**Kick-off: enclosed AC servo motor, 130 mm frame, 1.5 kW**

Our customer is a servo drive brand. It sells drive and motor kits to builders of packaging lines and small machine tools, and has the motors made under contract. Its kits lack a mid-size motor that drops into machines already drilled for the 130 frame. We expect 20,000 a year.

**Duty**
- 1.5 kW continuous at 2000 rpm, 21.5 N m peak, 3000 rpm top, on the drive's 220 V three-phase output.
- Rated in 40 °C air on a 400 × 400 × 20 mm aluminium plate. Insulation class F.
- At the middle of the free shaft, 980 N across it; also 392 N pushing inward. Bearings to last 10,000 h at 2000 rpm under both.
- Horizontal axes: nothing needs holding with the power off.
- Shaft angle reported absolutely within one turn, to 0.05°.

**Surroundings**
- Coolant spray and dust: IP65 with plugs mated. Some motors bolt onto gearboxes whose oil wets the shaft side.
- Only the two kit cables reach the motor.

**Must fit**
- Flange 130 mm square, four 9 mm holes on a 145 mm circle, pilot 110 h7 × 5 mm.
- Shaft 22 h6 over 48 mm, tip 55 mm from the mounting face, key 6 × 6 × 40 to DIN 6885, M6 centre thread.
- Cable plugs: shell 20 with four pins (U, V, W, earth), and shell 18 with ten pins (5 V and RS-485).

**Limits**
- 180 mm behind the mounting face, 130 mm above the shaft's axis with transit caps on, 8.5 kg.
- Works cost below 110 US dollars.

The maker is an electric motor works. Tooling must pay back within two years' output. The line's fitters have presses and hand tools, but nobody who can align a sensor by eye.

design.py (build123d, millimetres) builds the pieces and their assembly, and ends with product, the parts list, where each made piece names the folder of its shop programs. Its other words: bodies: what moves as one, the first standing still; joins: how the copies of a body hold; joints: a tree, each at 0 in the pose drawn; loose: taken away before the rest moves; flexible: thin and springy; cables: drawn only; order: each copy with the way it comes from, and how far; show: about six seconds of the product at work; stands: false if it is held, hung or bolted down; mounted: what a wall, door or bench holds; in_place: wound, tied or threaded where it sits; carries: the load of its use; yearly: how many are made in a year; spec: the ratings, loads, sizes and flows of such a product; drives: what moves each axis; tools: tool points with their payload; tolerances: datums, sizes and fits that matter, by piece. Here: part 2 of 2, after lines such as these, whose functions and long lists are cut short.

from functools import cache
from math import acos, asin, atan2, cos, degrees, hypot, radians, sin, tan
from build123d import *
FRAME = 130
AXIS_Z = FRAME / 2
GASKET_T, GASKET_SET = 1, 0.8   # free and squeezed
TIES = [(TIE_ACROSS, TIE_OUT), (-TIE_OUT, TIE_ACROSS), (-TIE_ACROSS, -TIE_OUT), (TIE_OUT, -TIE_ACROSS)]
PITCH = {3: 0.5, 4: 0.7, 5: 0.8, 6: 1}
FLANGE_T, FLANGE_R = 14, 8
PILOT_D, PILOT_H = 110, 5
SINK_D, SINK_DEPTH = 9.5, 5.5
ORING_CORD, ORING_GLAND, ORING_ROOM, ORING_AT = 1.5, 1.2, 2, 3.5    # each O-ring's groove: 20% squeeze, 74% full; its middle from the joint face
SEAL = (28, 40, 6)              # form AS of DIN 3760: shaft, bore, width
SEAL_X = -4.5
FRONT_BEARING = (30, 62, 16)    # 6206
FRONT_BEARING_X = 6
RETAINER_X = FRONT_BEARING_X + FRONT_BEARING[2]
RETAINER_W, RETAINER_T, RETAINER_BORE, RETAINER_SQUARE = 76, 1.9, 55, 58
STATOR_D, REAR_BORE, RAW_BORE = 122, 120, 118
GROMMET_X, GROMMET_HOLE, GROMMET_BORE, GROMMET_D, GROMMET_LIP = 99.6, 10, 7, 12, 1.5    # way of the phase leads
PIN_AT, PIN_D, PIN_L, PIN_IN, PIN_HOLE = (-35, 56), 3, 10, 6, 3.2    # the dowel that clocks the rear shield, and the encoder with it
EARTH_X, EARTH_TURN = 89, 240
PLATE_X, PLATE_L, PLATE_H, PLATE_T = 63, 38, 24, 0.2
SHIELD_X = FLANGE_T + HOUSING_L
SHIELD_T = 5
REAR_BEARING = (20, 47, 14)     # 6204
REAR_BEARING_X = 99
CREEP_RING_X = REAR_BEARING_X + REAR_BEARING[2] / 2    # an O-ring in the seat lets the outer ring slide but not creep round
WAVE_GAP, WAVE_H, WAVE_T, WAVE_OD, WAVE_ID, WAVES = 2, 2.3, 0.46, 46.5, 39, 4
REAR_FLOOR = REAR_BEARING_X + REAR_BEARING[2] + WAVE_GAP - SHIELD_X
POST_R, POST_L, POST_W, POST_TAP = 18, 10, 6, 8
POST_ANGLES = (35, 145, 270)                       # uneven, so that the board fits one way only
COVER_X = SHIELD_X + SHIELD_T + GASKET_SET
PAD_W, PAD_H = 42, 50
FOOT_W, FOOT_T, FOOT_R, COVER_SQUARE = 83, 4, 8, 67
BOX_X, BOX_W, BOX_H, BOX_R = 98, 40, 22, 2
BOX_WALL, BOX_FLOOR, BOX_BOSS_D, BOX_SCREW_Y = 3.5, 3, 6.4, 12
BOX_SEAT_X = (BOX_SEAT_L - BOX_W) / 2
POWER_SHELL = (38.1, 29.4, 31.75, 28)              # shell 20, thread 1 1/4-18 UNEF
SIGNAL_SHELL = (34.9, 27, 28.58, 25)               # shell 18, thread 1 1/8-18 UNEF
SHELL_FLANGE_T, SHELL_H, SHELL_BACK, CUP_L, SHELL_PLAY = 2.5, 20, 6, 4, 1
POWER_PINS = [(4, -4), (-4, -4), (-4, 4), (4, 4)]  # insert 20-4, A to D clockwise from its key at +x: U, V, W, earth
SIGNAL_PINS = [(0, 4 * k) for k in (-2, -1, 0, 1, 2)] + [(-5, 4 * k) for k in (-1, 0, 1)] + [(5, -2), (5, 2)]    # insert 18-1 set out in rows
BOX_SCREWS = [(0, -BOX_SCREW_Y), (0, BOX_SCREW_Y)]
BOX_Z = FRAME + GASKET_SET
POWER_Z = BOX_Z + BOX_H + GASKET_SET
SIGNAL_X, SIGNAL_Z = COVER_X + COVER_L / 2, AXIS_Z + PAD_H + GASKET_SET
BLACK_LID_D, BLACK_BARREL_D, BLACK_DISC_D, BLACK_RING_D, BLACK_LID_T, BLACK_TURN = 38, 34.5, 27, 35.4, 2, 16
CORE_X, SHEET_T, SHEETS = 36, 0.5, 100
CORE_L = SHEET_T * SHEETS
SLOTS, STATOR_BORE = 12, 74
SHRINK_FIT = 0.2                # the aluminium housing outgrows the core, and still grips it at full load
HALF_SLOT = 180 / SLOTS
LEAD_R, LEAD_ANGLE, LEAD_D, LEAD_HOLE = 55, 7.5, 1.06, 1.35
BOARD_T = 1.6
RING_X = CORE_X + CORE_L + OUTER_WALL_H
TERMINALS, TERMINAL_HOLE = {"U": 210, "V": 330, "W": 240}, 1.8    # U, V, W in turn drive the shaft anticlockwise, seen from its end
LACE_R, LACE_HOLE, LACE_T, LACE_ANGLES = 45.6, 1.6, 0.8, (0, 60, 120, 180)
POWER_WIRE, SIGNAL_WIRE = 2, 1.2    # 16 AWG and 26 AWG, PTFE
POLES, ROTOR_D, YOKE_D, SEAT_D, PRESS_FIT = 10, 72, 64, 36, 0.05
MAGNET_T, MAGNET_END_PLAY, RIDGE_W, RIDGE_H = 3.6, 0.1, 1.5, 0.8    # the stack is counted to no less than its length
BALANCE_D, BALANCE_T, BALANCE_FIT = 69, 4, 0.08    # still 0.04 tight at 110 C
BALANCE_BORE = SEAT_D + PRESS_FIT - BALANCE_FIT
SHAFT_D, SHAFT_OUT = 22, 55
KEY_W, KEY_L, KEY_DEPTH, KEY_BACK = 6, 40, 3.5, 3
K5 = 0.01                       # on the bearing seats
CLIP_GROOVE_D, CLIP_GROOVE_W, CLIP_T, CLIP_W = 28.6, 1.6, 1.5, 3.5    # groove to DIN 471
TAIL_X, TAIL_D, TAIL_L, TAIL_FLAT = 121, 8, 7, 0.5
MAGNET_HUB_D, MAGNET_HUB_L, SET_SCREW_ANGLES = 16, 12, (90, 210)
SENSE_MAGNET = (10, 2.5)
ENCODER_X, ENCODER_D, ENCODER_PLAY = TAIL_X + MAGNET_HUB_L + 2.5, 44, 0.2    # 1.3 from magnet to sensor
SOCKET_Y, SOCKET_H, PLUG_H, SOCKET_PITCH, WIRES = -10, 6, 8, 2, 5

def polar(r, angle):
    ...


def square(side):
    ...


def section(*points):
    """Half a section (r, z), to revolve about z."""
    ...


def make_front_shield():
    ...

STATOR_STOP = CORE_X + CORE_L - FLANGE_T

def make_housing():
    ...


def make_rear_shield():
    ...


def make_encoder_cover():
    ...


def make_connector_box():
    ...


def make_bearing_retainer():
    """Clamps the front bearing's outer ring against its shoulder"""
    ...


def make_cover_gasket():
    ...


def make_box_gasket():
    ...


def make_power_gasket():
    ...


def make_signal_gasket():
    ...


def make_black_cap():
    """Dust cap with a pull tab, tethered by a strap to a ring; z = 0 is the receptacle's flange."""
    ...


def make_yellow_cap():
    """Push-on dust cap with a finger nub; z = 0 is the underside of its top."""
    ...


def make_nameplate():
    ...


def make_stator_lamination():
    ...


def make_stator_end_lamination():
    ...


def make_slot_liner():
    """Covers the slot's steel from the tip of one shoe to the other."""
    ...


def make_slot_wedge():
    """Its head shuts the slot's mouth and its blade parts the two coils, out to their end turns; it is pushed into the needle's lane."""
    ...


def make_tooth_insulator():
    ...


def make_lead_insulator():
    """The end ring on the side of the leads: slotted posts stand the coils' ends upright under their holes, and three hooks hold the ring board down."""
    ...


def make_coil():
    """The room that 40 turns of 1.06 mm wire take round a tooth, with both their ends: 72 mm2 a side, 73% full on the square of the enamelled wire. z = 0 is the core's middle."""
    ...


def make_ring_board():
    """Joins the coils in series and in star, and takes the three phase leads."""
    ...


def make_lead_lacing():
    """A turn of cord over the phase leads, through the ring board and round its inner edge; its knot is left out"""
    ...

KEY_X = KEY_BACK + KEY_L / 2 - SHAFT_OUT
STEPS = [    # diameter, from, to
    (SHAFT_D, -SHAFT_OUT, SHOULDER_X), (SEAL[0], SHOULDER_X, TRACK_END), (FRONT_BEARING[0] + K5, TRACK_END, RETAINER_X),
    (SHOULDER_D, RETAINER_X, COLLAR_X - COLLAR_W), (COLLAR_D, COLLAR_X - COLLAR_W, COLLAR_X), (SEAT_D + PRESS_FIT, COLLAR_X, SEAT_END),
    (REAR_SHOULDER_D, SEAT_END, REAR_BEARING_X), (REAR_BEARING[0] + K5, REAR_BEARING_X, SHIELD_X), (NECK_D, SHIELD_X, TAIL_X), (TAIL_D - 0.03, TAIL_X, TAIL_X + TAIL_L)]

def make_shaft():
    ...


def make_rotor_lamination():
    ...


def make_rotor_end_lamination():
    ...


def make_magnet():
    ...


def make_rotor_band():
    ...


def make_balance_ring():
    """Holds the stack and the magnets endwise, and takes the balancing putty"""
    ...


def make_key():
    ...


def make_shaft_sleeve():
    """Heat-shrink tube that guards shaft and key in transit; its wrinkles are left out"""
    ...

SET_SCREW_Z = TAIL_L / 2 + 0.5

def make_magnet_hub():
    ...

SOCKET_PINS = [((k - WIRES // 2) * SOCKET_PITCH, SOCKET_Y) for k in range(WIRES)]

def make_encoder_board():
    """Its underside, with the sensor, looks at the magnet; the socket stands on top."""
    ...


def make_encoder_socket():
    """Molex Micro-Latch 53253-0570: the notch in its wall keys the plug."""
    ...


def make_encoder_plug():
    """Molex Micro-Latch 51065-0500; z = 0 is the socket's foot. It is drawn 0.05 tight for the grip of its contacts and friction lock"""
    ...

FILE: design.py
# ================= Standard parts =================

def receptacle(flange, holes, thread, back, pins, pin_d, key_side):
    """MIL-DTL-5015 box receptacle with its key, pins and solder cups; z = 0 is the underside of the flange, and the key lies toward key_side along X."""
    top, floor = SHELL_FLANGE_T + SHELL_H, SHELL_FLANGE_T + 4
    with BuildPart() as part:
        with BuildSketch():
            RectangleRounded(flange, flange, 3)
            with Locations(*square(holes)):
                Circle(1.6, mode=Mode.SUBTRACT)
        extrude(amount=SHELL_FLANGE_T)
        revolve(section((0, -SHELL_BACK), (back / 2, -SHELL_BACK), (back / 2, 1), (thread / 2, 1), (thread / 2, top - 1), (thread / 2 - 0.7, top),
                        (thread / 2 - 2.5, top), (thread / 2 - 2.5, floor), (0, floor)), Axis.Z)
        with Locations((key_side * (thread / 2 - 2.5), 0, floor)):
            Box(2.4, 2.4, top - floor - 2, align=(Align.CENTER, Align.CENTER, Align.MIN))
        with Locations(*[(x, y, floor) for x, y in pins]):
            Cylinder(pin_d / 2, 11, align=(Align.CENTER, Align.CENTER, Align.MIN))
        with Locations(*[(x, y, -SHELL_BACK) for x, y in pins]):
            Cylinder(0.75 * pin_d, CUP_L, align=(Align.CENTER, Align.CENTER, Align.MAX))
    return part.part


def make_power_receptacle():
    return receptacle(*POWER_SHELL, POWER_PINS, 2.4, 1)


def make_signal_receptacle():
    return receptacle(*SIGNAL_SHELL, SIGNAL_PINS, 1.6, -1)


LUG_T, LUG_REACH, LUG_H = 0.8, 6, 5


def make_earth_lug():
    """M4 ring terminal with an upright barrel."""
    with BuildPart() as part:
        with BuildSketch():
            Circle(4)
            Rectangle(LUG_REACH, 3, align=(Align.MIN, Align.CENTER))
            Circle(2.15, mode=Mode.SUBTRACT)
        extrude(amount=LUG_T)
        with Locations((LUG_REACH, 0, 0)):
            Cylinder(1.7, LUG_H, align=(Align.CENTER, Align.CENTER, Align.MIN))
    return part.part


def make_grommet():
    """z = 0 is the housing's top."""
    wall, bore, neck, rim = (FRAME - REAR_BORE) / 2, GROMMET_BORE / 2, GROMMET_HOLE / 2 + 0.1, GROMMET_D / 2
    with BuildPart() as part:
        revolve(section((bore, GROMMET_LIP, 0.7), (rim, GROMMET_LIP, 0.7), (rim, 0), (neck, 0), (neck, -wall), (rim, -wall),
                        (neck - 0.3, -wall - GROMMET_LIP), (bore, -wall - GROMMET_LIP, 0.7)), Axis.Z)
    return part.part


def make_shield_pin():
    with BuildPart() as part:
        Cylinder((PIN_D + 0.01) / 2, PIN_L, align=(Align.CENTER, Align.CENTER, Align.MIN))    # m6
        chamfer(part.edges().filter_by(GeomType.CIRCLE), 0.3)
    return part.part


def inner_ring(bore, outside, width):
    r, land = bore / 2, bore / 2 + 0.16 * (outside - bore)
    with BuildPart() as part:
        revolve(section((r, 0, 0.8), (land, 0), (land, width), (r, width, 0.8)), Axis.Z)
        with Locations((0, 0, width / 2)):
            Torus((bore + outside) / 4, 0.15 * (outside - bore) + 0.02, mode=Mode.SUBTRACT)
    return part.part


def outer_ring(bore, outside, width):
    """With both seals, and the ring that its balls sweep"""
    r, land, lip = outside / 2, outside / 2 - 0.15 * (outside - bore), bore / 2 + 0.16 * (outside - bore) + 0.05
    with BuildPart() as part:
        revolve(section((lip, 0.5), (land, 0.5), (land, 0), (r, 0, 0.8), (r, width, 0.8), (land, width), (land, width - 0.5), (lip, width - 0.5),
                        (lip, width - 1.5), (land, width - 1.5), (land, 1.5), (lip, 1.5)), Axis.Z)
        with Locations((0, 0, width / 2)):
            Torus((bore + outside) / 4, 0.15 * (outside - bore))
    return part.part


def make_front_inner_ring():
    return inner_ring(*FRONT_BEARING)


def make_front_outer_ring():
    return outer_ring(*FRONT_BEARING)


def make_rear_inner_ring():
    return inner_ring(*REAR_BEARING)


def make_rear_outer_ring():
    return outer_ring(*REAR_BEARING)


def make_shaft_seal():
    """Its open side and main lip look outward, toward the oil of a gearbox."""
    lip, r, w = SEAL[0] / 2 - 0.2, SEAL[1] / 2, SEAL[2]
    with BuildPart() as part:
        revolve(section((lip + 0.3, w), (r - 0.4, w), (r, w - 0.6), (r, 0), (r - 1.6, 0), (r - 1.6, w - 2), (lip + 2.4, w - 2),
                        (lip + 2.4, 1), (lip + 0.8, 1), (lip, 2), (lip + 0.9, w - 2)), Axis.Z)
    return part.part


def make_circlip():
    """Its lugs point inward, so that it opens to no more than 37 across."""
    r = CLIP_GROOVE_D / 2
    with BuildPart() as part:
        with BuildSketch():
            Circle(r + CLIP_W)
            Circle(r, mode=Mode.SUBTRACT)
            with Locations((-r / 2, r / 4), (r / 2, r / 4)):
                Circle(r / 2 + 0.7, mode=Mode.SUBTRACT)
            with Locations((-2.5, r + 1.5), (2.5, r + 1.5)):
                Circle(0.75, mode=Mode.SUBTRACT)
            Rectangle(1.2, 2 * r, align=(Align.CENTER, Align.MIN), mode=Mode.SUBTRACT)
        extrude(amount=CLIP_T)
    return part.part


def make_wave_washer():
    """Free it stands 3.8 and in its gap it gives 130 N; it is drawn only 0.3 higher than the gap"""
    rise = (WAVE_H - WAVE_T) / 2
    with BuildPart() as part:
        rims = [Edge.make_spline([Vector(*polar(d / 2, a), rise * (1 + cos(radians(WAVES * a)))) for a in range(0, 360, 9)], periodic=True) for d in (WAVE_ID, WAVE_OD)]
        add(Solid.extrude(Face.make_surface_from_curves(*rims), (0, 0, WAVE_T)))
    return part.part


def oring(bore):
    with BuildPart() as part:
        Torus((bore + ORING_CORD) / 2, ORING_CORD / 2)
    return part.part


def make_front_o_ring():
    return oring(STATOR_D - 2 * ORING_GLAND)    # as stretched into its groove


def make_rear_o_ring():
    return oring(REAR_BORE - 2 * ORING_GLAND)    # as stretched into its groove


def make_bearing_o_ring():
    return oring(REAR_BEARING[1])


def make_encoder_magnet():
    with BuildPart() as part:
        Cylinder(SENSE_MAGNET[0] / 2, SENSE_MAGNET[1], align=(Align.CENTER, Align.CENTER, Align.MIN))
    return part.part


SEMS = {3: 1, 4: 0.8, 5: 2.2}    # thickness of the captive washers


def screw(d, length, head_d, head_h, crown, key=0, washer=(0, 0)):
    """z = 0 bears on the work. key: across the flats of its socket, 0 for a cross recess; washer: outside and thickness of a captive one."""
    top, length = washer[1] + head_h, length - washer[1]
    under = [(washer[0] / 2, 0), (washer[0] / 2, washer[1]), (head_d / 2, washer[1])] if washer[1] else [(head_d / 2, 0)]
    with BuildPart() as part:
        revolve(section((0, -length), (0.38 * d, -length), (d / 2, 0.12 * d - length), (d / 2, 0), *under, (head_d / 2, top, crown), (0, top)), Axis.Z)
        with BuildSketch(Plane.XY.offset(top)):
            if key:
                RegularPolygon(key / 2, 6, major_radius=False)
            else:
                Rectangle(d, d / 4)
                Rectangle(d / 4, d)
        extrude(amount=-0.55 * head_h, mode=Mode.SUBTRACT)
    return part.part


def make_front_screw():
    return screw(5, 20, 8.5, 5, 0.5, 4)


def make_rear_screw():
    return screw(5, 20, 8.5, 5, 0.5, 4, (9.2, SEMS[5]))


def make_box_screw():
    return screw(4, 10, 7.6, 2.2, 1.9, 2.5)


def make_cover_screw():
    return screw(4, 10, 7, 4, 0.4, 3)


def make_retainer_screw():
    return screw(4, 10, 7.6, 2.2, 1.9, 2.5)


def make_receptacle_screw():
    return screw(3, 8, 5.6, 2.4, 1.3, 0, (6, SEMS[3]))


def make_board_screw():
    return screw(3, 8, 5.6, 2.4, 1.3)


def make_earth_screw():
    return screw(4, 6, 8, 3.1, 1.7, 0, (8.4, SEMS[4]))


SET_SCREW_L = 4


def make_set_screw():
    with BuildPart() as part:
        revolve(section((0, -SET_SCREW_L), (1.15, -SET_SCREW_L), (1.5, 0.35 - SET_SCREW_L), (1.5, 0), (0, 0)), Axis.Z)
        with BuildSketch():
            RegularPolygon(0.75, 6, major_radius=False)
        extrude(amount=-1.5, mode=Mode.SUBTRACT)
    return part.part


# ================= Assembly =================

def on_axis(x, turn=0, at=(0, 0), flip=False):
    """Places a piece's z along the shaft (against it if flipped), x behind the mounting face."""
    return Location(Plane((x, at[0], AXIS_Z + at[1]), x_dir=(0, 1, 0), z_dir=(1, 0, 0))) * Rot(0, 0, turn) * Rot(180 * flip, 0, 0)


TEETH = [360 / SLOTS * k for k in range(SLOTS)]
SQUEEZE = (GASKET_T - GASKET_SET) / 2
SET_SCREW_TIPS = (TAIL_D / 2 - TAIL_FLAT, STEPS[-1][0] / 2)

if __name__ == "__main__":
    stator_sheet, rotor_sheet, liner, coil = make_stator_lamination(), make_rotor_lamination(), make_slot_liner(), make_coil()
    magnet, balance_ring, set_screw, board_screw, receptacle_screw = make_magnet(), make_balance_ring(), make_set_screw(), make_board_screw(), make_receptacle_screw()
    wedge, lacing = make_slot_wedge(), make_lead_lacing()
    front_screw, rear_screw, cover_screw, box_screw, retainer_screw = make_front_screw(), make_rear_screw(), make_cover_screw(), make_box_screw(), make_retainer_screw()
    assembly = Compound(children=[
        on_axis(0) * make_front_shield(),  # Front shield-1
        on_axis(FLANGE_T) * make_housing(),  # Housing-1
        on_axis(SHIELD_X) * make_rear_shield(),  # Rear shield-1
        on_axis(COVER_X) * make_encoder_cover(),  # Encoder cover-1
        Pos(BOX_X, 0, BOX_Z) * make_connector_box(),  # Connector box-1
        *[on_axis(SINK_DEPTH, at=p, flip=True) * front_screw for p in TIES],  # Front screw
        *[on_axis(SHIELD_X + SHIELD_T, at=p) * rear_screw for p in TIES],  # Rear screw
        *[on_axis(COVER_X + FOOT_T, at=p) * cover_screw for p in square(COVER_SQUARE)],  # Cover screw
        *[Pos(BOX_X + x, y, BOX_Z + BOX_FLOOR) * box_screw for x, y in BOX_SCREWS],  # Box screw
        on_axis(SHIELD_X - PIN_IN, at=PIN_AT) * make_shield_pin(),  # Shield pin-1
        on_axis(FLANGE_T + ORING_AT) * make_front_o_ring(),  # Front O-ring-1
        on_axis(SHIELD_X - ORING_AT) * make_rear_o_ring(),  # Rear O-ring-1
        on_axis(SHIELD_X + SHIELD_T - SQUEEZE) * make_cover_gasket(),  # Cover gasket-1
        Pos(BOX_X + BOX_SEAT_X, 0, FRAME - SQUEEZE) * make_box_gasket(),  # Box gasket-1
        on_axis(SEAL_X) * make_shaft_seal(),  # Shaft seal-1
        Pos(PLATE_X, -FRAME / 2, AXIS_Z) * Rot(90, 0, 0) * make_nameplate(),  # Nameplate-1
        # stator
        *[on_axis(CORE_X + k * SHEET_T) * stator_sheet for k in range(SHEETS - 1)],  # Stator lamination
        on_axis(CORE_X + CORE_L - SHEET_T) * make_stator_end_lamination(),  # Stator end lamination-1
        *[on_axis(CORE_X + CORE_L / 2, a + HALF_SLOT) * liner for a in TEETH],  # Slot liner
        on_axis(CORE_X, flip=True) * make_tooth_insulator(),  # Tooth insulator-1
        on_axis(CORE_X + CORE_L) * make_lead_insulator(),  # Lead insulator-1
        *[on_axis(CORE_X + CORE_L / 2, a) * coil for a in TEETH],  # Coil
        *[on_axis(CORE_X + CORE_L / 2, a + HALF_SLOT) * wedge for a in TEETH],  # Slot wedge
        on_axis(RING_X) * make_ring_board(),  # Ring board-1
        *[on_axis(RING_X, a) * lacing for a in LACE_ANGLES],  # Lead lacing
        Pos(GROMMET_X, 0, FRAME) * make_grommet(),  # Grommet-1
        # rotor
        on_axis(0) * make_shaft(),  # Shaft-1
        Pos(KEY_X, 0, AXIS_Z + SHAFT_D / 2 - KEY_DEPTH) * make_key(),  # Key-1
        on_axis(0) * make_shaft_sleeve(),  # Shaft sleeve-1
        *[on_axis(CORE_X + k * SHEET_T) * rotor_sheet for k in range(SHEETS - 1)],  # Rotor lamination
        on_axis(CORE_X + CORE_L - SHEET_T) * make_rotor_end_lamination(),  # Rotor end lamination-1
        *[on_axis(CORE_X + MAGNET_END_PLAY, 360 / POLES * (k + 0.5)) * magnet for k in range(POLES)],  # Magnet
        on_axis(CORE_X) * make_rotor_band(),  # Rotor band-1
        *[on_axis(x, flip=x == CORE_X) * balance_ring for x in (CORE_X, CORE_X + CORE_L)],  # Balance ring
        # bearings
        on_axis(FRONT_BEARING_X) * make_front_inner_ring(),  # Front inner ring-1
        on_axis(FRONT_BEARING_X) * make_front_outer_ring(),  # Front outer ring-1
        on_axis(FRONT_BEARING_X - CLIP_T) * make_circlip(),  # Circlip-1
        on_axis(RETAINER_X) * make_bearing_retainer(),  # Bearing retainer-1
        *[on_axis(RETAINER_X + RETAINER_T, at=p) * retainer_screw for p in square(RETAINER_SQUARE)],  # Retainer screw
        on_axis(REAR_BEARING_X) * make_rear_inner_ring(),  # Rear inner ring-1
        on_axis(REAR_BEARING_X) * make_rear_outer_ring(),  # Rear outer ring-1
        on_axis(CREEP_RING_X) * make_bearing_o_ring(),  # Bearing O-ring-1
        on_axis(SHIELD_X + REAR_FLOOR - (WAVE_GAP + WAVE_H) / 2) * make_wave_washer(),  # Wave washer-1
        # encoder
        on_axis(TAIL_X) * make_magnet_hub(),  # Magnet hub-1
        on_axis(TAIL_X + MAGNET_HUB_L - SENSE_MAGNET[1]) * make_encoder_magnet(),  # Encoder magnet-1
        *[on_axis(TAIL_X + SET_SCREW_Z, a) * Pos(tip + SET_SCREW_L, 0, 0) * Rot(0, 90, 0) * set_screw for a, tip in zip(SET_SCREW_ANGLES, SET_SCREW_TIPS)],  # Set screw
        on_axis(ENCODER_X) * make_encoder_board(),  # Encoder board-1
        *[on_axis(ENCODER_X + BOARD_T, at=polar(POST_R, a)) * board_screw for a in POST_ANGLES],  # Board screw
        on_axis(ENCODER_X + BOARD_T, at=(0, SOCKET_Y)) * make_encoder_socket(),  # Encoder socket-1
        on_axis(ENCODER_X + BOARD_T, at=(0, SOCKET_Y)) * make_encoder_plug(),  # Encoder plug-1
        # receptacles
        Pos(EARTH_X, 0, FRAME) * Rot(0, 0, EARTH_TURN) * make_earth_lug(),  # Earth lug-1
        Pos(EARTH_X, 0, FRAME + LUG_T) * make_earth_screw(),  # Earth screw-1
        Pos(BOX_X, 0, BOX_Z + BOX_H - SQUEEZE) * make_power_gasket(),  # Power gasket-1
        Pos(BOX_X, 0, POWER_Z) * make_power_receptacle(),  # Power receptacle-1
        Pos(SIGNAL_X, 0, AXIS_Z + PAD_H - SQUEEZE) * make_signal_gasket(),  # Signal gasket-1
        Pos(SIGNAL_X, 0, SIGNAL_Z) * make_signal_receptacle(),  # Signal receptacle-1
        *[Pos(at + x, y, z + SHELL_FLANGE_T) * receptacle_screw for at, z, shell in ((BOX_X, POWER_Z, POWER_SHELL), (SIGNAL_X, SIGNAL_Z, SIGNAL_SHELL)) for x, y in square(shell[1])],  # Receptacle screw
        Pos(BOX_X, 0, POWER_Z + SHELL_FLANGE_T) * Rot(0, 0, BLACK_TURN) * make_black_cap(),  # Black cap-1
        Pos(SIGNAL_X, 0, SIGNAL_Z + SHELL_FLANGE_T + SHELL_H) * make_yellow_cap(),  # Yellow cap-1
    ])


def copies(name, count):
    return [f"{name}-{k + 1}" for k in range(count)]


def bought_screw(name, d, length, grams):
    return {"bought": name, "finish": "zinc steel", "material": "steel", "grams": grams, "threads": [{"male": True, "d": d, "pitch": PITCH[d], "from": [0, 0, 0], "to": [0, 0, SEMS[d] - length]}]}


def fit(d, z, size):
    """The band of a round face about a piece's z."""
    return {"at": [d / 2, 0, z], "size": size}


def one_by_one(names, way, travel):
    return [{"put": [name], "from": way, "travel": travel} for name in names]


def stacked(sheets):
    """The stamping die does this, a sheet a stroke from the end sheet on; the pack is then handled as one."""
    return [{"put": sheets[-1:]}, *one_by_one(sheets[-2::-1], FRONT, 2)]


def up_to(x, y, z):
    return ["frame", [x, y, z], UP]


FRONT, REAR, UP = [-1, 0, 0], [1, 0, 0], [0, 0, 1]
BLACK, RUBBER = "#1c1c1e paint", "black rubber"
STATOR_SHEETS, ROTOR_SHEETS = [[*copies(f"{core} lamination", SHEETS - 1), f"{core} end lamination-1"] for core in ("Stator", "Rotor")]
MAGNETS, COILS, LINERS, WEDGES = copies("Magnet", POLES), copies("Coil", SLOTS), copies("Slot liner", SLOTS), copies("Slot wedge", SLOTS)
INSULATORS, LACINGS = ["Tooth insulator-1", "Lead insulator-1"], copies("Lead lacing", len(LACE_ANGLES))

LEAD_X, LEAD_PITCH, LEAD_LANE, LEAD_BEND = RING_X + BOARD_T + POWER_WIRE / 2, 2.2, 40.5, 6.3
CUP_Z = POWER_Z - SHELL_BACK - CUP_L


def on_board(y, z, heading):
    """A lead's point on the ring board, from the shaft's axis."""
    return ["frame", [LEAD_X, y, AXIS_Z + z], [0, *polar(1, heading)]]


def in_box(spot, z, heading, rise=0):
    """A lead's point in the connector box, from the box's middle."""
    return ["frame", [BOX_X + spot[0], spot[1], z], [*polar(cos(radians(rise)), heading), sin(radians(rise))]]


def beside(spot, r, angle):
    return spot[0] + polar(r, angle)[0], spot[1] + polar(r, angle)[1]


def phase_lead(phase, way, lane, across, loop, cup):
    """From its eyelet along the ring board, where it is laced down, up through the grommet, and once round loop in the box: 30 of slack to solder the cup."""
    start, reach, z = TERMINALS[phase], lane + LEAD_BEND, CUP_Z - LEAD_BEND
    first, last = start + way * degrees(asin(LEAD_BEND / reach)), degrees(acos((across + way * LEAD_BEND) / reach))
    run, foot = way * (last - first) % 360, (LEAD_X - BOX_X, across)
    leave, come = [degrees(atan2(y - loop[1], x - loop[0]) + side * acos(LEAD_BEND / hypot(x - loop[0], y - loop[1]))) for (x, y), side in ((foot, 1), (cup, -1))]
    return [on_board(*polar(LEAD_R, start), start + 180), on_board(*polar((reach ** 2 - LEAD_BEND ** 2) ** 0.5, start), start + 180),
            *[on_board(*polar(lane, a), a + way * 90) for a in (first + way * run * k / 4 for k in range(5))],
            on_board(across, polar(reach, last)[1], 90),
            *[in_box(beside(foot, LEAD_BEND - polar(LEAD_BEND, a)[0], leave + 90), z - LEAD_BEND + polar(LEAD_BEND, a)[1], leave + 90, 90 - a) for a in (0, 45)],
            *[in_box(beside(loop, LEAD_BEND, a), z, a + 90) for a in (leave + (come - leave) % 360 * k / 6 for k in range(7))],
            *[in_box(beside(cup, polar(LEAD_BEND, a)[0] - LEAD_BEND, come + 90), CUP_Z - polar(LEAD_BEND, a)[1], come + 90, 90 - a) for a in (45, 0)]]


def earth_lead():
    """One turn round the inside of the box above the phases, so that it is the last lead to go taut."""
    foot, z, r, leave, turn_in = beside((EARTH_X - BOX_X, 0), LUG_REACH, EARTH_TURN), FRAME + LUG_H + LEAD_BEND, 12, 305, 112
    return [in_box(foot, FRAME + LUG_H, 0, 90), in_box(beside(foot, LEAD_BEND, leave), z, leave),
            *[in_box(polar(r, a), z, a + 90) for a in (290, 350, 50, turn_in)],
            *[in_box(beside(polar(r - LEAD_BEND, turn_in), LEAD_BEND, a), z, a + 90) for a in (170, 230, 290)], in_box(POWER_PINS[3], CUP_Z, 60, 45)]


def signal_wire(k):
    """From the plug in a loop behind the board, long enough to unplug it with the cover off, and up to its solder cup."""
    y, x, z, bend = SOCKET_PINS[k][0], ENCODER_X + BOARD_T + PLUG_H, AXIS_Z + SOCKET_Y, 4 * SIGNAL_WIRE
    r = SOCKET_PINS[-1][0] + bend - y
    return [["frame", [x, y, z], REAR], ["frame", [x + bend, y, z - bend], [0, 0, -1]], ["frame", [x + bend, y + r, z - bend - r], [0, 1, 0]],
            up_to(x + bend, y + 2 * r, z - bend), up_to(x + bend, y + 2 * r, AXIS_Z + 10), up_to(SIGNAL_X, SIGNAL_PINS[WIRES - 1 - k][1], SIGNAL_Z - SHELL_BACK - CUP_L)]


product = {
    "name": "AC servo motor, 130 mm flange, 1.5 kW",
    "yearly": 20000,
    "pieces": {
        "Front shield": {"folder": "front_shield", "material": "aluminium A380", "finish": "aluminium", "inside": BLACK},    # only its mounting face and seats are bare; edges and recess are black too
        "Housing": {"folder": "housing", "material": "aluminium 6063-T6", "finish": BLACK},
        "Rear shield": {"folder": "rear_shield", "material": "aluminium A380", "finish": BLACK},
        "Encoder cover": {"folder": "encoder_cover", "material": "aluminium A380", "finish": BLACK},
        "Connector box": {"folder": "connector_box", "material": "aluminium A380", "finish": BLACK},
        "Bearing retainer": {"folder": "bearing_retainer", "material": "structural steel S355", "finish": "zinc steel"},
        "Cover gasket": {"folder": "cover_gasket", "material": "rubber NBR", "finish": RUBBER},
        "Box gasket": {"folder": "box_gasket", "material": "rubber NBR", "finish": RUBBER},
        "Power gasket": {"folder": "power_gasket", "material": "rubber NBR", "finish": RUBBER},
        "Signal gasket": {"folder": "signal_gasket", "material": "rubber NBR", "finish": RUBBER},
        "Black cap": {"folder": "black_cap", "material": "rubber EPDM", "finish": "#2a2a2c plastic"},
        "Yellow cap": {"folder": "yellow_cap", "material": "LDPE", "finish": "#f0d21e plastic", "flexible": True},
        "Nameplate": {"folder": "nameplate", "material": "PET", "finish": "white plastic"},
        "Stator lamination": {"folder": "stator_lamination", "material": "electrical steel M400-50A", "finish": "steel"},
        "Stator end lamination": {"folder": "stator_end_lamination", "material": "electrical steel M400-50A", "finish": "steel"},
        "Tooth insulator": {"folder": "tooth_insulator", "material": "PPS-GF40", "finish": "#d9c98f plastic"},    # end rings and wedges belong to the class F insulation; PPS is V0 as it comes
        "Lead insulator": {"folder": "lead_insulator", "material": "PPS-GF40", "finish": "#d9c98f plastic"},
        "Slot wedge": {"folder": "slot_wedge", "material": "PPS-GF40", "finish": "#d9c98f plastic"},
        "Ring board": {"folder": "ring_board", "material": "FR4", "finish": "green plastic"},
        "Shaft": {"folder": "shaft", "material": "steel C45", "finish": "steel"},
        "Rotor lamination": {"folder": "rotor_lamination", "material": "electrical steel M400-50A", "finish": "steel"},
        "Rotor end lamination": {"folder": "rotor_end_lamination", "material": "electrical steel M400-50A", "finish": "steel"},
        "Balance ring": {"folder": "balance_ring", "material": "aluminium 6061-T6", "finish": "aluminium"},
        "Magnet hub": {"folder": "magnet_hub", "material": "brass C360", "finish": "brass"},
        "Encoder board": {"folder": "encoder_board", "material": "FR4", "finish": "green plastic"},
        "Coil": {"bought": "enamelled copper winding wire 1.06 mm, grade 2, class H, 40 turns, 7.2 A", "material": "copper", "finish": "copper", "grams": 49},    # only the wire is bought; neighbours are wound in opposite senses
        "Slot liner": {"bought": "slot insulation paper NMN 0.25 mm, class H", "material": "aramid paper", "finish": "white plastic", "grams": 0.7, "flexible": True},    # bought on the roll; the inserting machine cuts and creases it
        "Lead lacing": {"bought": "braided polyester lacing cord 0.8 mm", "material": "polyester cord", "finish": "white plastic", "grams": 0.05, "flexible": True},
        "Magnet": {"bought": "NdFeB arc magnet N38SH 49.8 x 19.9 x 3.6, 32.5 degrees", "material": "NdFeB", "finish": "nickel", "grams": 25},    # north and south outward in turn, each bonded against the ridge on the same side
        "Rotor band": {"bought": "resin-impregnated glass-fibre banding tape 0.2 mm, two layers", "material": "glass fibre", "finish": "#e6ddb8 plastic", "grams": 8},    # only the tape is bought
        "Key": {"bought": "parallel key DIN 6885 A 6x6x40", "material": "steel", "finish": "steel", "grams": 11},
        "Shaft sleeve": {"bought": "heat-shrink tube 30 mm, black polyolefin", "material": "LDPE", "finish": "#303032 plastic", "grams": 3, "flexible": True},
        "Front inner ring": {"bought": "ball bearing 6206-2RS C3 30x62x16, polyurea grease", "material": "steel", "finish": "steel", "grams": 60},
        "Front outer ring": {"bought": "ball bearing 6206-2RS C3 30x62x16, polyurea grease", "material": "steel", "finish": "steel", "grams": 140},
        "Rear inner ring": {"bought": "ball bearing 6204-2RS C3 20x47x14, polyurea grease", "material": "steel", "finish": "steel", "grams": 30},
        "Rear outer ring": {"bought": "ball bearing 6204-2RS C3 20x47x14, polyurea grease", "material": "steel", "finish": "steel", "grams": 80},
        "Circlip": {"bought": "circlip with inverted lugs, Seeger AV 30x1.5", "material": "spring steel", "finish": "blackened steel", "grams": 3.3, "flexible": True},
        "Wave washer": {"bought": "wave spring washer 39x46.5x0.46 for a 47 mm bearing, 4 waves, free 3.8, 130 N at 2", "material": "spring steel", "finish": "blackened steel", "grams": 1.6, "flexible": True},
        "Shaft seal": {"bought": "radial shaft seal 28x40x6 FKM, form AS of DIN 3760", "material": "rubber FKM", "finish": "#4a2418 plastic", "grams": 7},
        "Front O-ring": {"bought": "O-ring NBR 70, bore 117, cord 1.5", "material": "rubber NBR", "finish": RUBBER, "grams": 0.8},    # both are stretched 2% in their grooves
        "Rear O-ring": {"bought": "O-ring NBR 70, bore 115, cord 1.5", "material": "rubber NBR", "finish": RUBBER, "grams": 0.8},
        "Bearing O-ring": {"bought": "ORING 47x1.5", "material": "rubber NBR"},
        "Encoder magnet": {"bought": "diametrically magnetised NdFeB disc N35SH 10x2.5", "material": "NdFeB", "finish": "nickel", "grams": 1.5},
        "Shield pin": {"bought": "ISO2338 3x10"},
        "Grommet": {"bought": "open silicone grommet, 7 bore, for a 10 hole in a 5 mm wall", "material": "silicone", "finish": RUBBER, "grams": 0.5},
        "Encoder socket": {"bought": "Molex Micro-Latch 53253-0570 socket, 5 pins, 2 A, 105 C", "material": "PA6", "finish": "white plastic", "grams": 0.3},
        "Encoder plug": {"bought": "Molex Micro-Latch 51065-0500 keyed plug, 5 contacts, 2 A, 105 C", "material": "PA6", "finish": "white plastic", "grams": 0.3},
        "Power receptacle": {"bought": "JL04V-2E20-4PE sealed receptacle, 4 pins, earth pin bonded to the shell, 250 V 23 A", "material": "aluminium", "finish": BLACK, "grams": 38},
        "Signal receptacle": {"bought": "MS3102E18-1P sealed receptacle, 10 pins, 200 V 13 A", "material": "aluminium", "finish": BLACK, "grams": 30},
        "Earth lug": {"bought": "earth ring terminal M4 for 1.5 mm2", "material": "copper", "finish": "tin", "grams": 0.8},
        "Front screw": {"bought": "ISO4762 M5x20", "finish": "zinc steel"},
        "Rear screw": bought_screw("SEMS socket cap screw M5x20 with captive spring and plain washers", 5, 20, 5.5),
        "Cover screw": {"bought": "ISO4762 M4x10", "finish": "zinc steel"},
        "Box screw": {"bought": "ISO7380 M4x10", "finish": "zinc steel"},
        "Retainer screw": {"bought": "ISO7380 M4x10", "finish": "zinc steel"},    # set with threadlocker, as are all screws without a spring washer
        "Receptacle screw": bought_screw("SEMS pan head screw M3x8 with captive spring washer", 3, 8, 1),
        "Earth screw": bought_screw("SEMS pan head screw M4x6 with captive toothed washer", 4, 6, 1.9),
        "Board screw": {"bought": "ISO7045 M3x8", "finish": "stainless steel"},
        "Set screw": {"bought": "ISO4026 M3x4", "finish": "stainless steel"},
    },
    "tolerances": {
        "Front shield": {"features": [fit(PILOT_D, -PILOT_H / 2, "h7")]},
        "Housing": {"features": [fit(STATOR_D, STATOR_STOP / 2, "H7")]},
        **dict.fromkeys(("Stator lamination", "Stator end lamination"), {"features": [fit(STATOR_D + SHRINK_FIT, SHEET_T / 2, [-0.03, 0.08])]}),
        **dict.fromkeys(("Rotor lamination", "Rotor end lamination"), {"features": [fit(SEAT_D, SHEET_T / 2, [-0.045, 0.025])]}),
        "Balance ring": {"features": [fit(BALANCE_BORE, BALANCE_T / 2, "JS7")]},
        "Shaft": {"features": [fit(bore + K5, x + width / 2, [-0.008, 0.001]) for (bore, _, width), x in ((FRONT_BEARING, FRONT_BEARING_X), (REAR_BEARING, REAR_BEARING_X))]},    # k5
    },
    "bodies": {
        "frame": ["Front shield-1"],
        "rotor": ["Shaft-1", "Key-1", *ROTOR_SHEETS, *MAGNETS, "Rotor band-1", *copies("Balance ring", 2), "Front inner ring-1", "Rear inner ring-1",
                  "Circlip-1", "Magnet hub-1", "Encoder magnet-1", *copies("Set screw", 2)],
        "sleeve": ["Shaft sleeve-1"],
    },
    "joins": [
        *[[sheet, after, "press"] for pack in (STATOR_SHEETS, ROTOR_SHEETS) for sheet, after in zip(pack, pack[1:])],    # interlocked in the die
        *[[sheet, "Housing-1", "press"] for sheet in STATOR_SHEETS],    # the housing goes on at 180 C
        ["Tooth insulator-1", STATOR_SHEETS[0], "press"],    # the pegs of both reach eight sheets deep
        ["Lead insulator-1", STATOR_SHEETS[-1], "press"],
        ["Ring board-1", "Lead insulator-1", "snap"],
        *[[lacing, "Ring board-1", "tie"] for lacing in LACINGS],
        ["Shield pin-1", "Housing-1", "press"],
        ["Grommet-1", "Housing-1", "snap"],
        *[[coil, insulator, "tie"] for coil in COILS for insulator in INSULATORS],
        *[[piece, coil, "glue"] for pieces in (LINERS, WEDGES) for piece, coil in zip(pieces, COILS)],    # impregnating varnish
        *[[coil, "Ring board-1", "solder"] for coil in COILS],
        *[[name, "Shaft-1", "press"] for name in (*ROTOR_SHEETS, *copies("Balance ring", 2), "Front inner ring-1", "Rear inner ring-1", "Key-1")],    # stack and rings go on warm
        *[[magnet, other, "glue"] for magnet in MAGNETS for other in (*copies("Balance ring", 2), "Rotor band-1")],    # the bond that carries the torque is to all the laminations under it; the same epoxy wets rings and band
        ["Circlip-1", "Shaft-1", "snap"],
        ["Shaft seal-1", "Front shield-1", "press"],
        ["Encoder magnet-1", "Magnet hub-1", "glue"],
        ["Encoder socket-1", "Encoder board-1", "solder"],
        ["Encoder plug-1", "Encoder socket-1", "press"],
        ["Black cap-1", "Power receptacle-1", "press"],
        ["Yellow cap-1", "Signal receptacle-1", "press"],
        ["Nameplate-1", "Housing-1", "glue"],
    ],
    "joints": [
        {"name": "shaft", "type": "hinge", "on": "frame", "moves": "rotor", "at": [0, 0, AXIS_Z], "axis": REAR},
        {"name": "sleeve off", "type": "slide", "on": "rotor", "moves": "sleeve", "at": [-SHAFT_OUT, 0, AXIS_Z], "axis": FRONT, "range": [0, SHAFT_OUT + 10], "loose": True},
    ],
    # 4 coils of 40 turns a phase give 1.05 N m/A warm, 70 V per 1000 rpm and 0.47 ohm cold: 7.2 A rated, 22 A peak, 3000 rpm on 220 V
    "drives": [{"joint": "shaft", "by": ["Coil-1", "Magnet-1"], "rated": 7.16, "peak": 21.5, "speed": 18000, "brake": False}],

    "tools": [{"on": "Shaft-1", "at": [-SHAFT_OUT / 2, 0, AXIS_Z], "payload_kg": 100}],
    # Rails, both from the servo drive in its cabinet, which also holds the fuses, the stop circuit and safe torque off:
    #   220 V three-phase, 7.2 A rated and 22 A peak: power receptacle (23 A; pins A, B, C) -> three 16 AWG leads (U, V, W) -> grommet -> ring board -> twelve coils in star
    #   earth: power receptacle (pin D) -> 16 AWG lead -> ring lug under its own screw on the housing; the receptacle's shell by its earth pin, box and shields by bare metal seats
    #   5 V, 0.1 A: signal receptacle -> five 26 AWG wires (5 V, 0 V, PS+, PS-, shield) -> keyed plug -> encoder board, RS-485 back to the drive
    # The drive's thermal model guards the winding, and the encoder reports its own temperature. There is no brake, fan or stop button on the motor.
    "cables": [
        {"d": POWER_WIRE, "finish": "red plastic", "through": phase_lead("U", -1, LEAD_LANE + LEAD_PITCH, -LEAD_PITCH, (8.5, 5.5), POWER_PINS[0])},
        {"d": POWER_WIRE, "finish": "white plastic", "through": phase_lead("V", 1, LEAD_LANE + LEAD_PITCH / 2, LEAD_PITCH, (-8.5, 4), POWER_PINS[1])},
        {"d": POWER_WIRE, "finish": "blue plastic", "through": phase_lead("W", -1, LEAD_LANE, 0, (-0.5, -8.5), POWER_PINS[2])},
        {"d": POWER_WIRE, "finish": "green plastic", "through": earth_lead()},
        *[{"d": SIGNAL_WIRE, "finish": f"{colour} plastic", "through": signal_wire(k)} for k, colour in enumerate(("red", "black", "blue", "white", "green"))],
    ],
    "order": [
        {"put": ["Shaft-1"]},
        {"put": ["Balance ring-1"], "from": REAR, "travel": 100},
        {"group": "rotor pack", "steps": stacked(ROTOR_SHEETS)},
        {"put": ["@rotor pack"], "from": REAR, "travel": 100},
        {"put": MAGNETS, "from": REAR, "travel": 100},
        {"put": ["Balance ring-2"], "from": REAR, "travel": 50},
        {"put": ["Rotor band-1"], "in_place": "wound"},
        {"put": ["Rear inner ring-1", "Rear outer ring-1"], "from": REAR, "travel": 40},
        {"group": "front end", "steps": [    # screwed together on the bench, away from the magnets
            {"put": ["Front shield-1"]},
            {"put": ["Front inner ring-1", "Front outer ring-1"], "from": REAR, "travel": 20},
            {"put": ["Bearing retainer-1", "Front O-ring-1"], "from": REAR, "travel": 15},
            {"put": copies("Retainer screw", 4), "from": REAR, "travel": 20}]},
        {"put": ["@front end"], "from": FRONT, "travel": 90},    # a tube through the seal's bore presses on the inner ring alone
        {"put": ["Circlip-1"], "from": FRONT, "travel": 70},
        {"group": "stator", "steps": [
            *stacked(STATOR_SHEETS),
            {"put": LINERS, "from": REAR, "travel": 60},
            {"put": ["Tooth insulator-1"], "from": FRONT, "travel": 10},
            {"put": ["Lead insulator-1"], "from": REAR, "travel": 10},
            {"put": COILS, "in_place": "wound"},
            {"put": WEDGES, "from": FRONT, "travel": 75},
            {"put": ["Ring board-1"], "from": REAR, "travel": 10},
            {"put": LACINGS, "in_place": "tied"},    # then the whole is varnished and cured
            {"put": ["Housing-1"], "from": REAR, "travel": 100},
            {"put": ["Grommet-1"], "from": UP, "travel": 10},
            {"put": ["Shield pin-1"], "from": REAR, "travel": 10}]},
        {"put": ["@stator"], "from": REAR, "travel": 125},
        {"put": copies("Front screw", 4), "from": FRONT, "travel": 30},
        {"group": "rear end", "steps": [
            {"put": ["Rear shield-1"]},
            {"put": ["Wave washer-1", "Rear O-ring-1"], "from": FRONT, "travel": 30},
            {"put": ["Bearing O-ring-1"], "from": FRONT, "travel": 20}]},
        {"put": ["@rear end"], "from": REAR, "travel": 40},
        {"put": copies("Rear screw", 4), "from": REAR, "travel": 30},
        {"put": ["Shaft seal-1"], "from": FRONT, "travel": 70},
        {"put": ["Key-1"], "from": UP, "travel": 10},
        {"group": "encoder hub", "steps": [{"put": ["Magnet hub-1"]}, {"put": ["Encoder magnet-1"], "from": REAR, "travel": 10}]},
        {"put": ["@encoder hub"], "from": REAR, "travel": 25},
        *[{"put": [f"Set screw-{k + 1}"], "from": [0, *polar(1, a)], "travel": 20} for k, a in enumerate(SET_SCREW_ANGLES)],
        {"group": "encoder", "steps": [{"put": ["Encoder board-1"]}, {"put": ["Encoder socket-1"], "from": REAR, "travel": 10}]},
        {"put": ["@encoder"], "from": REAR, "travel": 15},
        {"put": [*copies("Board screw", 3), "Encoder plug-1"], "from": REAR, "travel": 15},
        *one_by_one(["Cover gasket-1", "Encoder cover-1"], REAR, 40),
        {"put": copies("Cover screw", 4), "from": REAR, "travel": 50},
        *one_by_one(["Earth lug-1", "Earth screw-1", "Box gasket-1", "Connector box-1"], UP, 15),
        {"put": copies("Box screw", 2), "from": UP, "travel": 35},
        {"put": ["Power gasket-1", "Signal gasket-1"], "from": UP, "travel": 20},
        {"put": ["Power receptacle-1", "Signal receptacle-1"], "from": UP, "travel": 30},
        {"put": copies("Receptacle screw", 8), "from": UP, "travel": 35},
        # On the test stand the encoder is calibrated against a reference to 0.02 degrees; direct current then locks the rotor, and the zero is stored over RS-485.
        {"put": ["Black cap-1", "Yellow cap-1"], "from": UP, "travel": 30},
        {"put": ["Nameplate-1"], "from": [0, -1, 0], "travel": 10},
        {"put": ["Shaft sleeve-1"], "from": FRONT, "travel": 60},
    ],
    "show": [{"move": {"sleeve off": SHAFT_OUT + 10}, "seconds": 1}, {"move": {"shaft": 90}, "seconds": 0.6}, {"move": {"shaft": 180}, "seconds": 0.6},
             {"move": {"shaft": 1080}, "seconds": 2.2, "steady": True}, {"move": {"shaft": 0}, "seconds": 1.8}],
    "carries": [{"on": ["Shaft-1"], "newtons": 980}],
    "stands": False,    # it is bolted to its machine by the flange
    "mounted": ["Front shield-1"],
    "spec": {
        "grams": 7300,
        "volts": 220, "watts": 1500, "ip": 65,    # with both plugs mated
        "mates": [["Front shield-1", "PCD 145"]],
        "loads": [{"on": "Shaft-1", "newtons": 980, "way": [0, 0, -1], "at": [-SHAFT_OUT / 2, 0, AXIS_Z]},
                  {"on": "Shaft-1", "newtons": 392, "way": REAR, "at": [-SHAFT_OUT, 0, AXIS_Z]},
                  {"joint": "shaft", "newton_metres": 21.5}],
    },
}
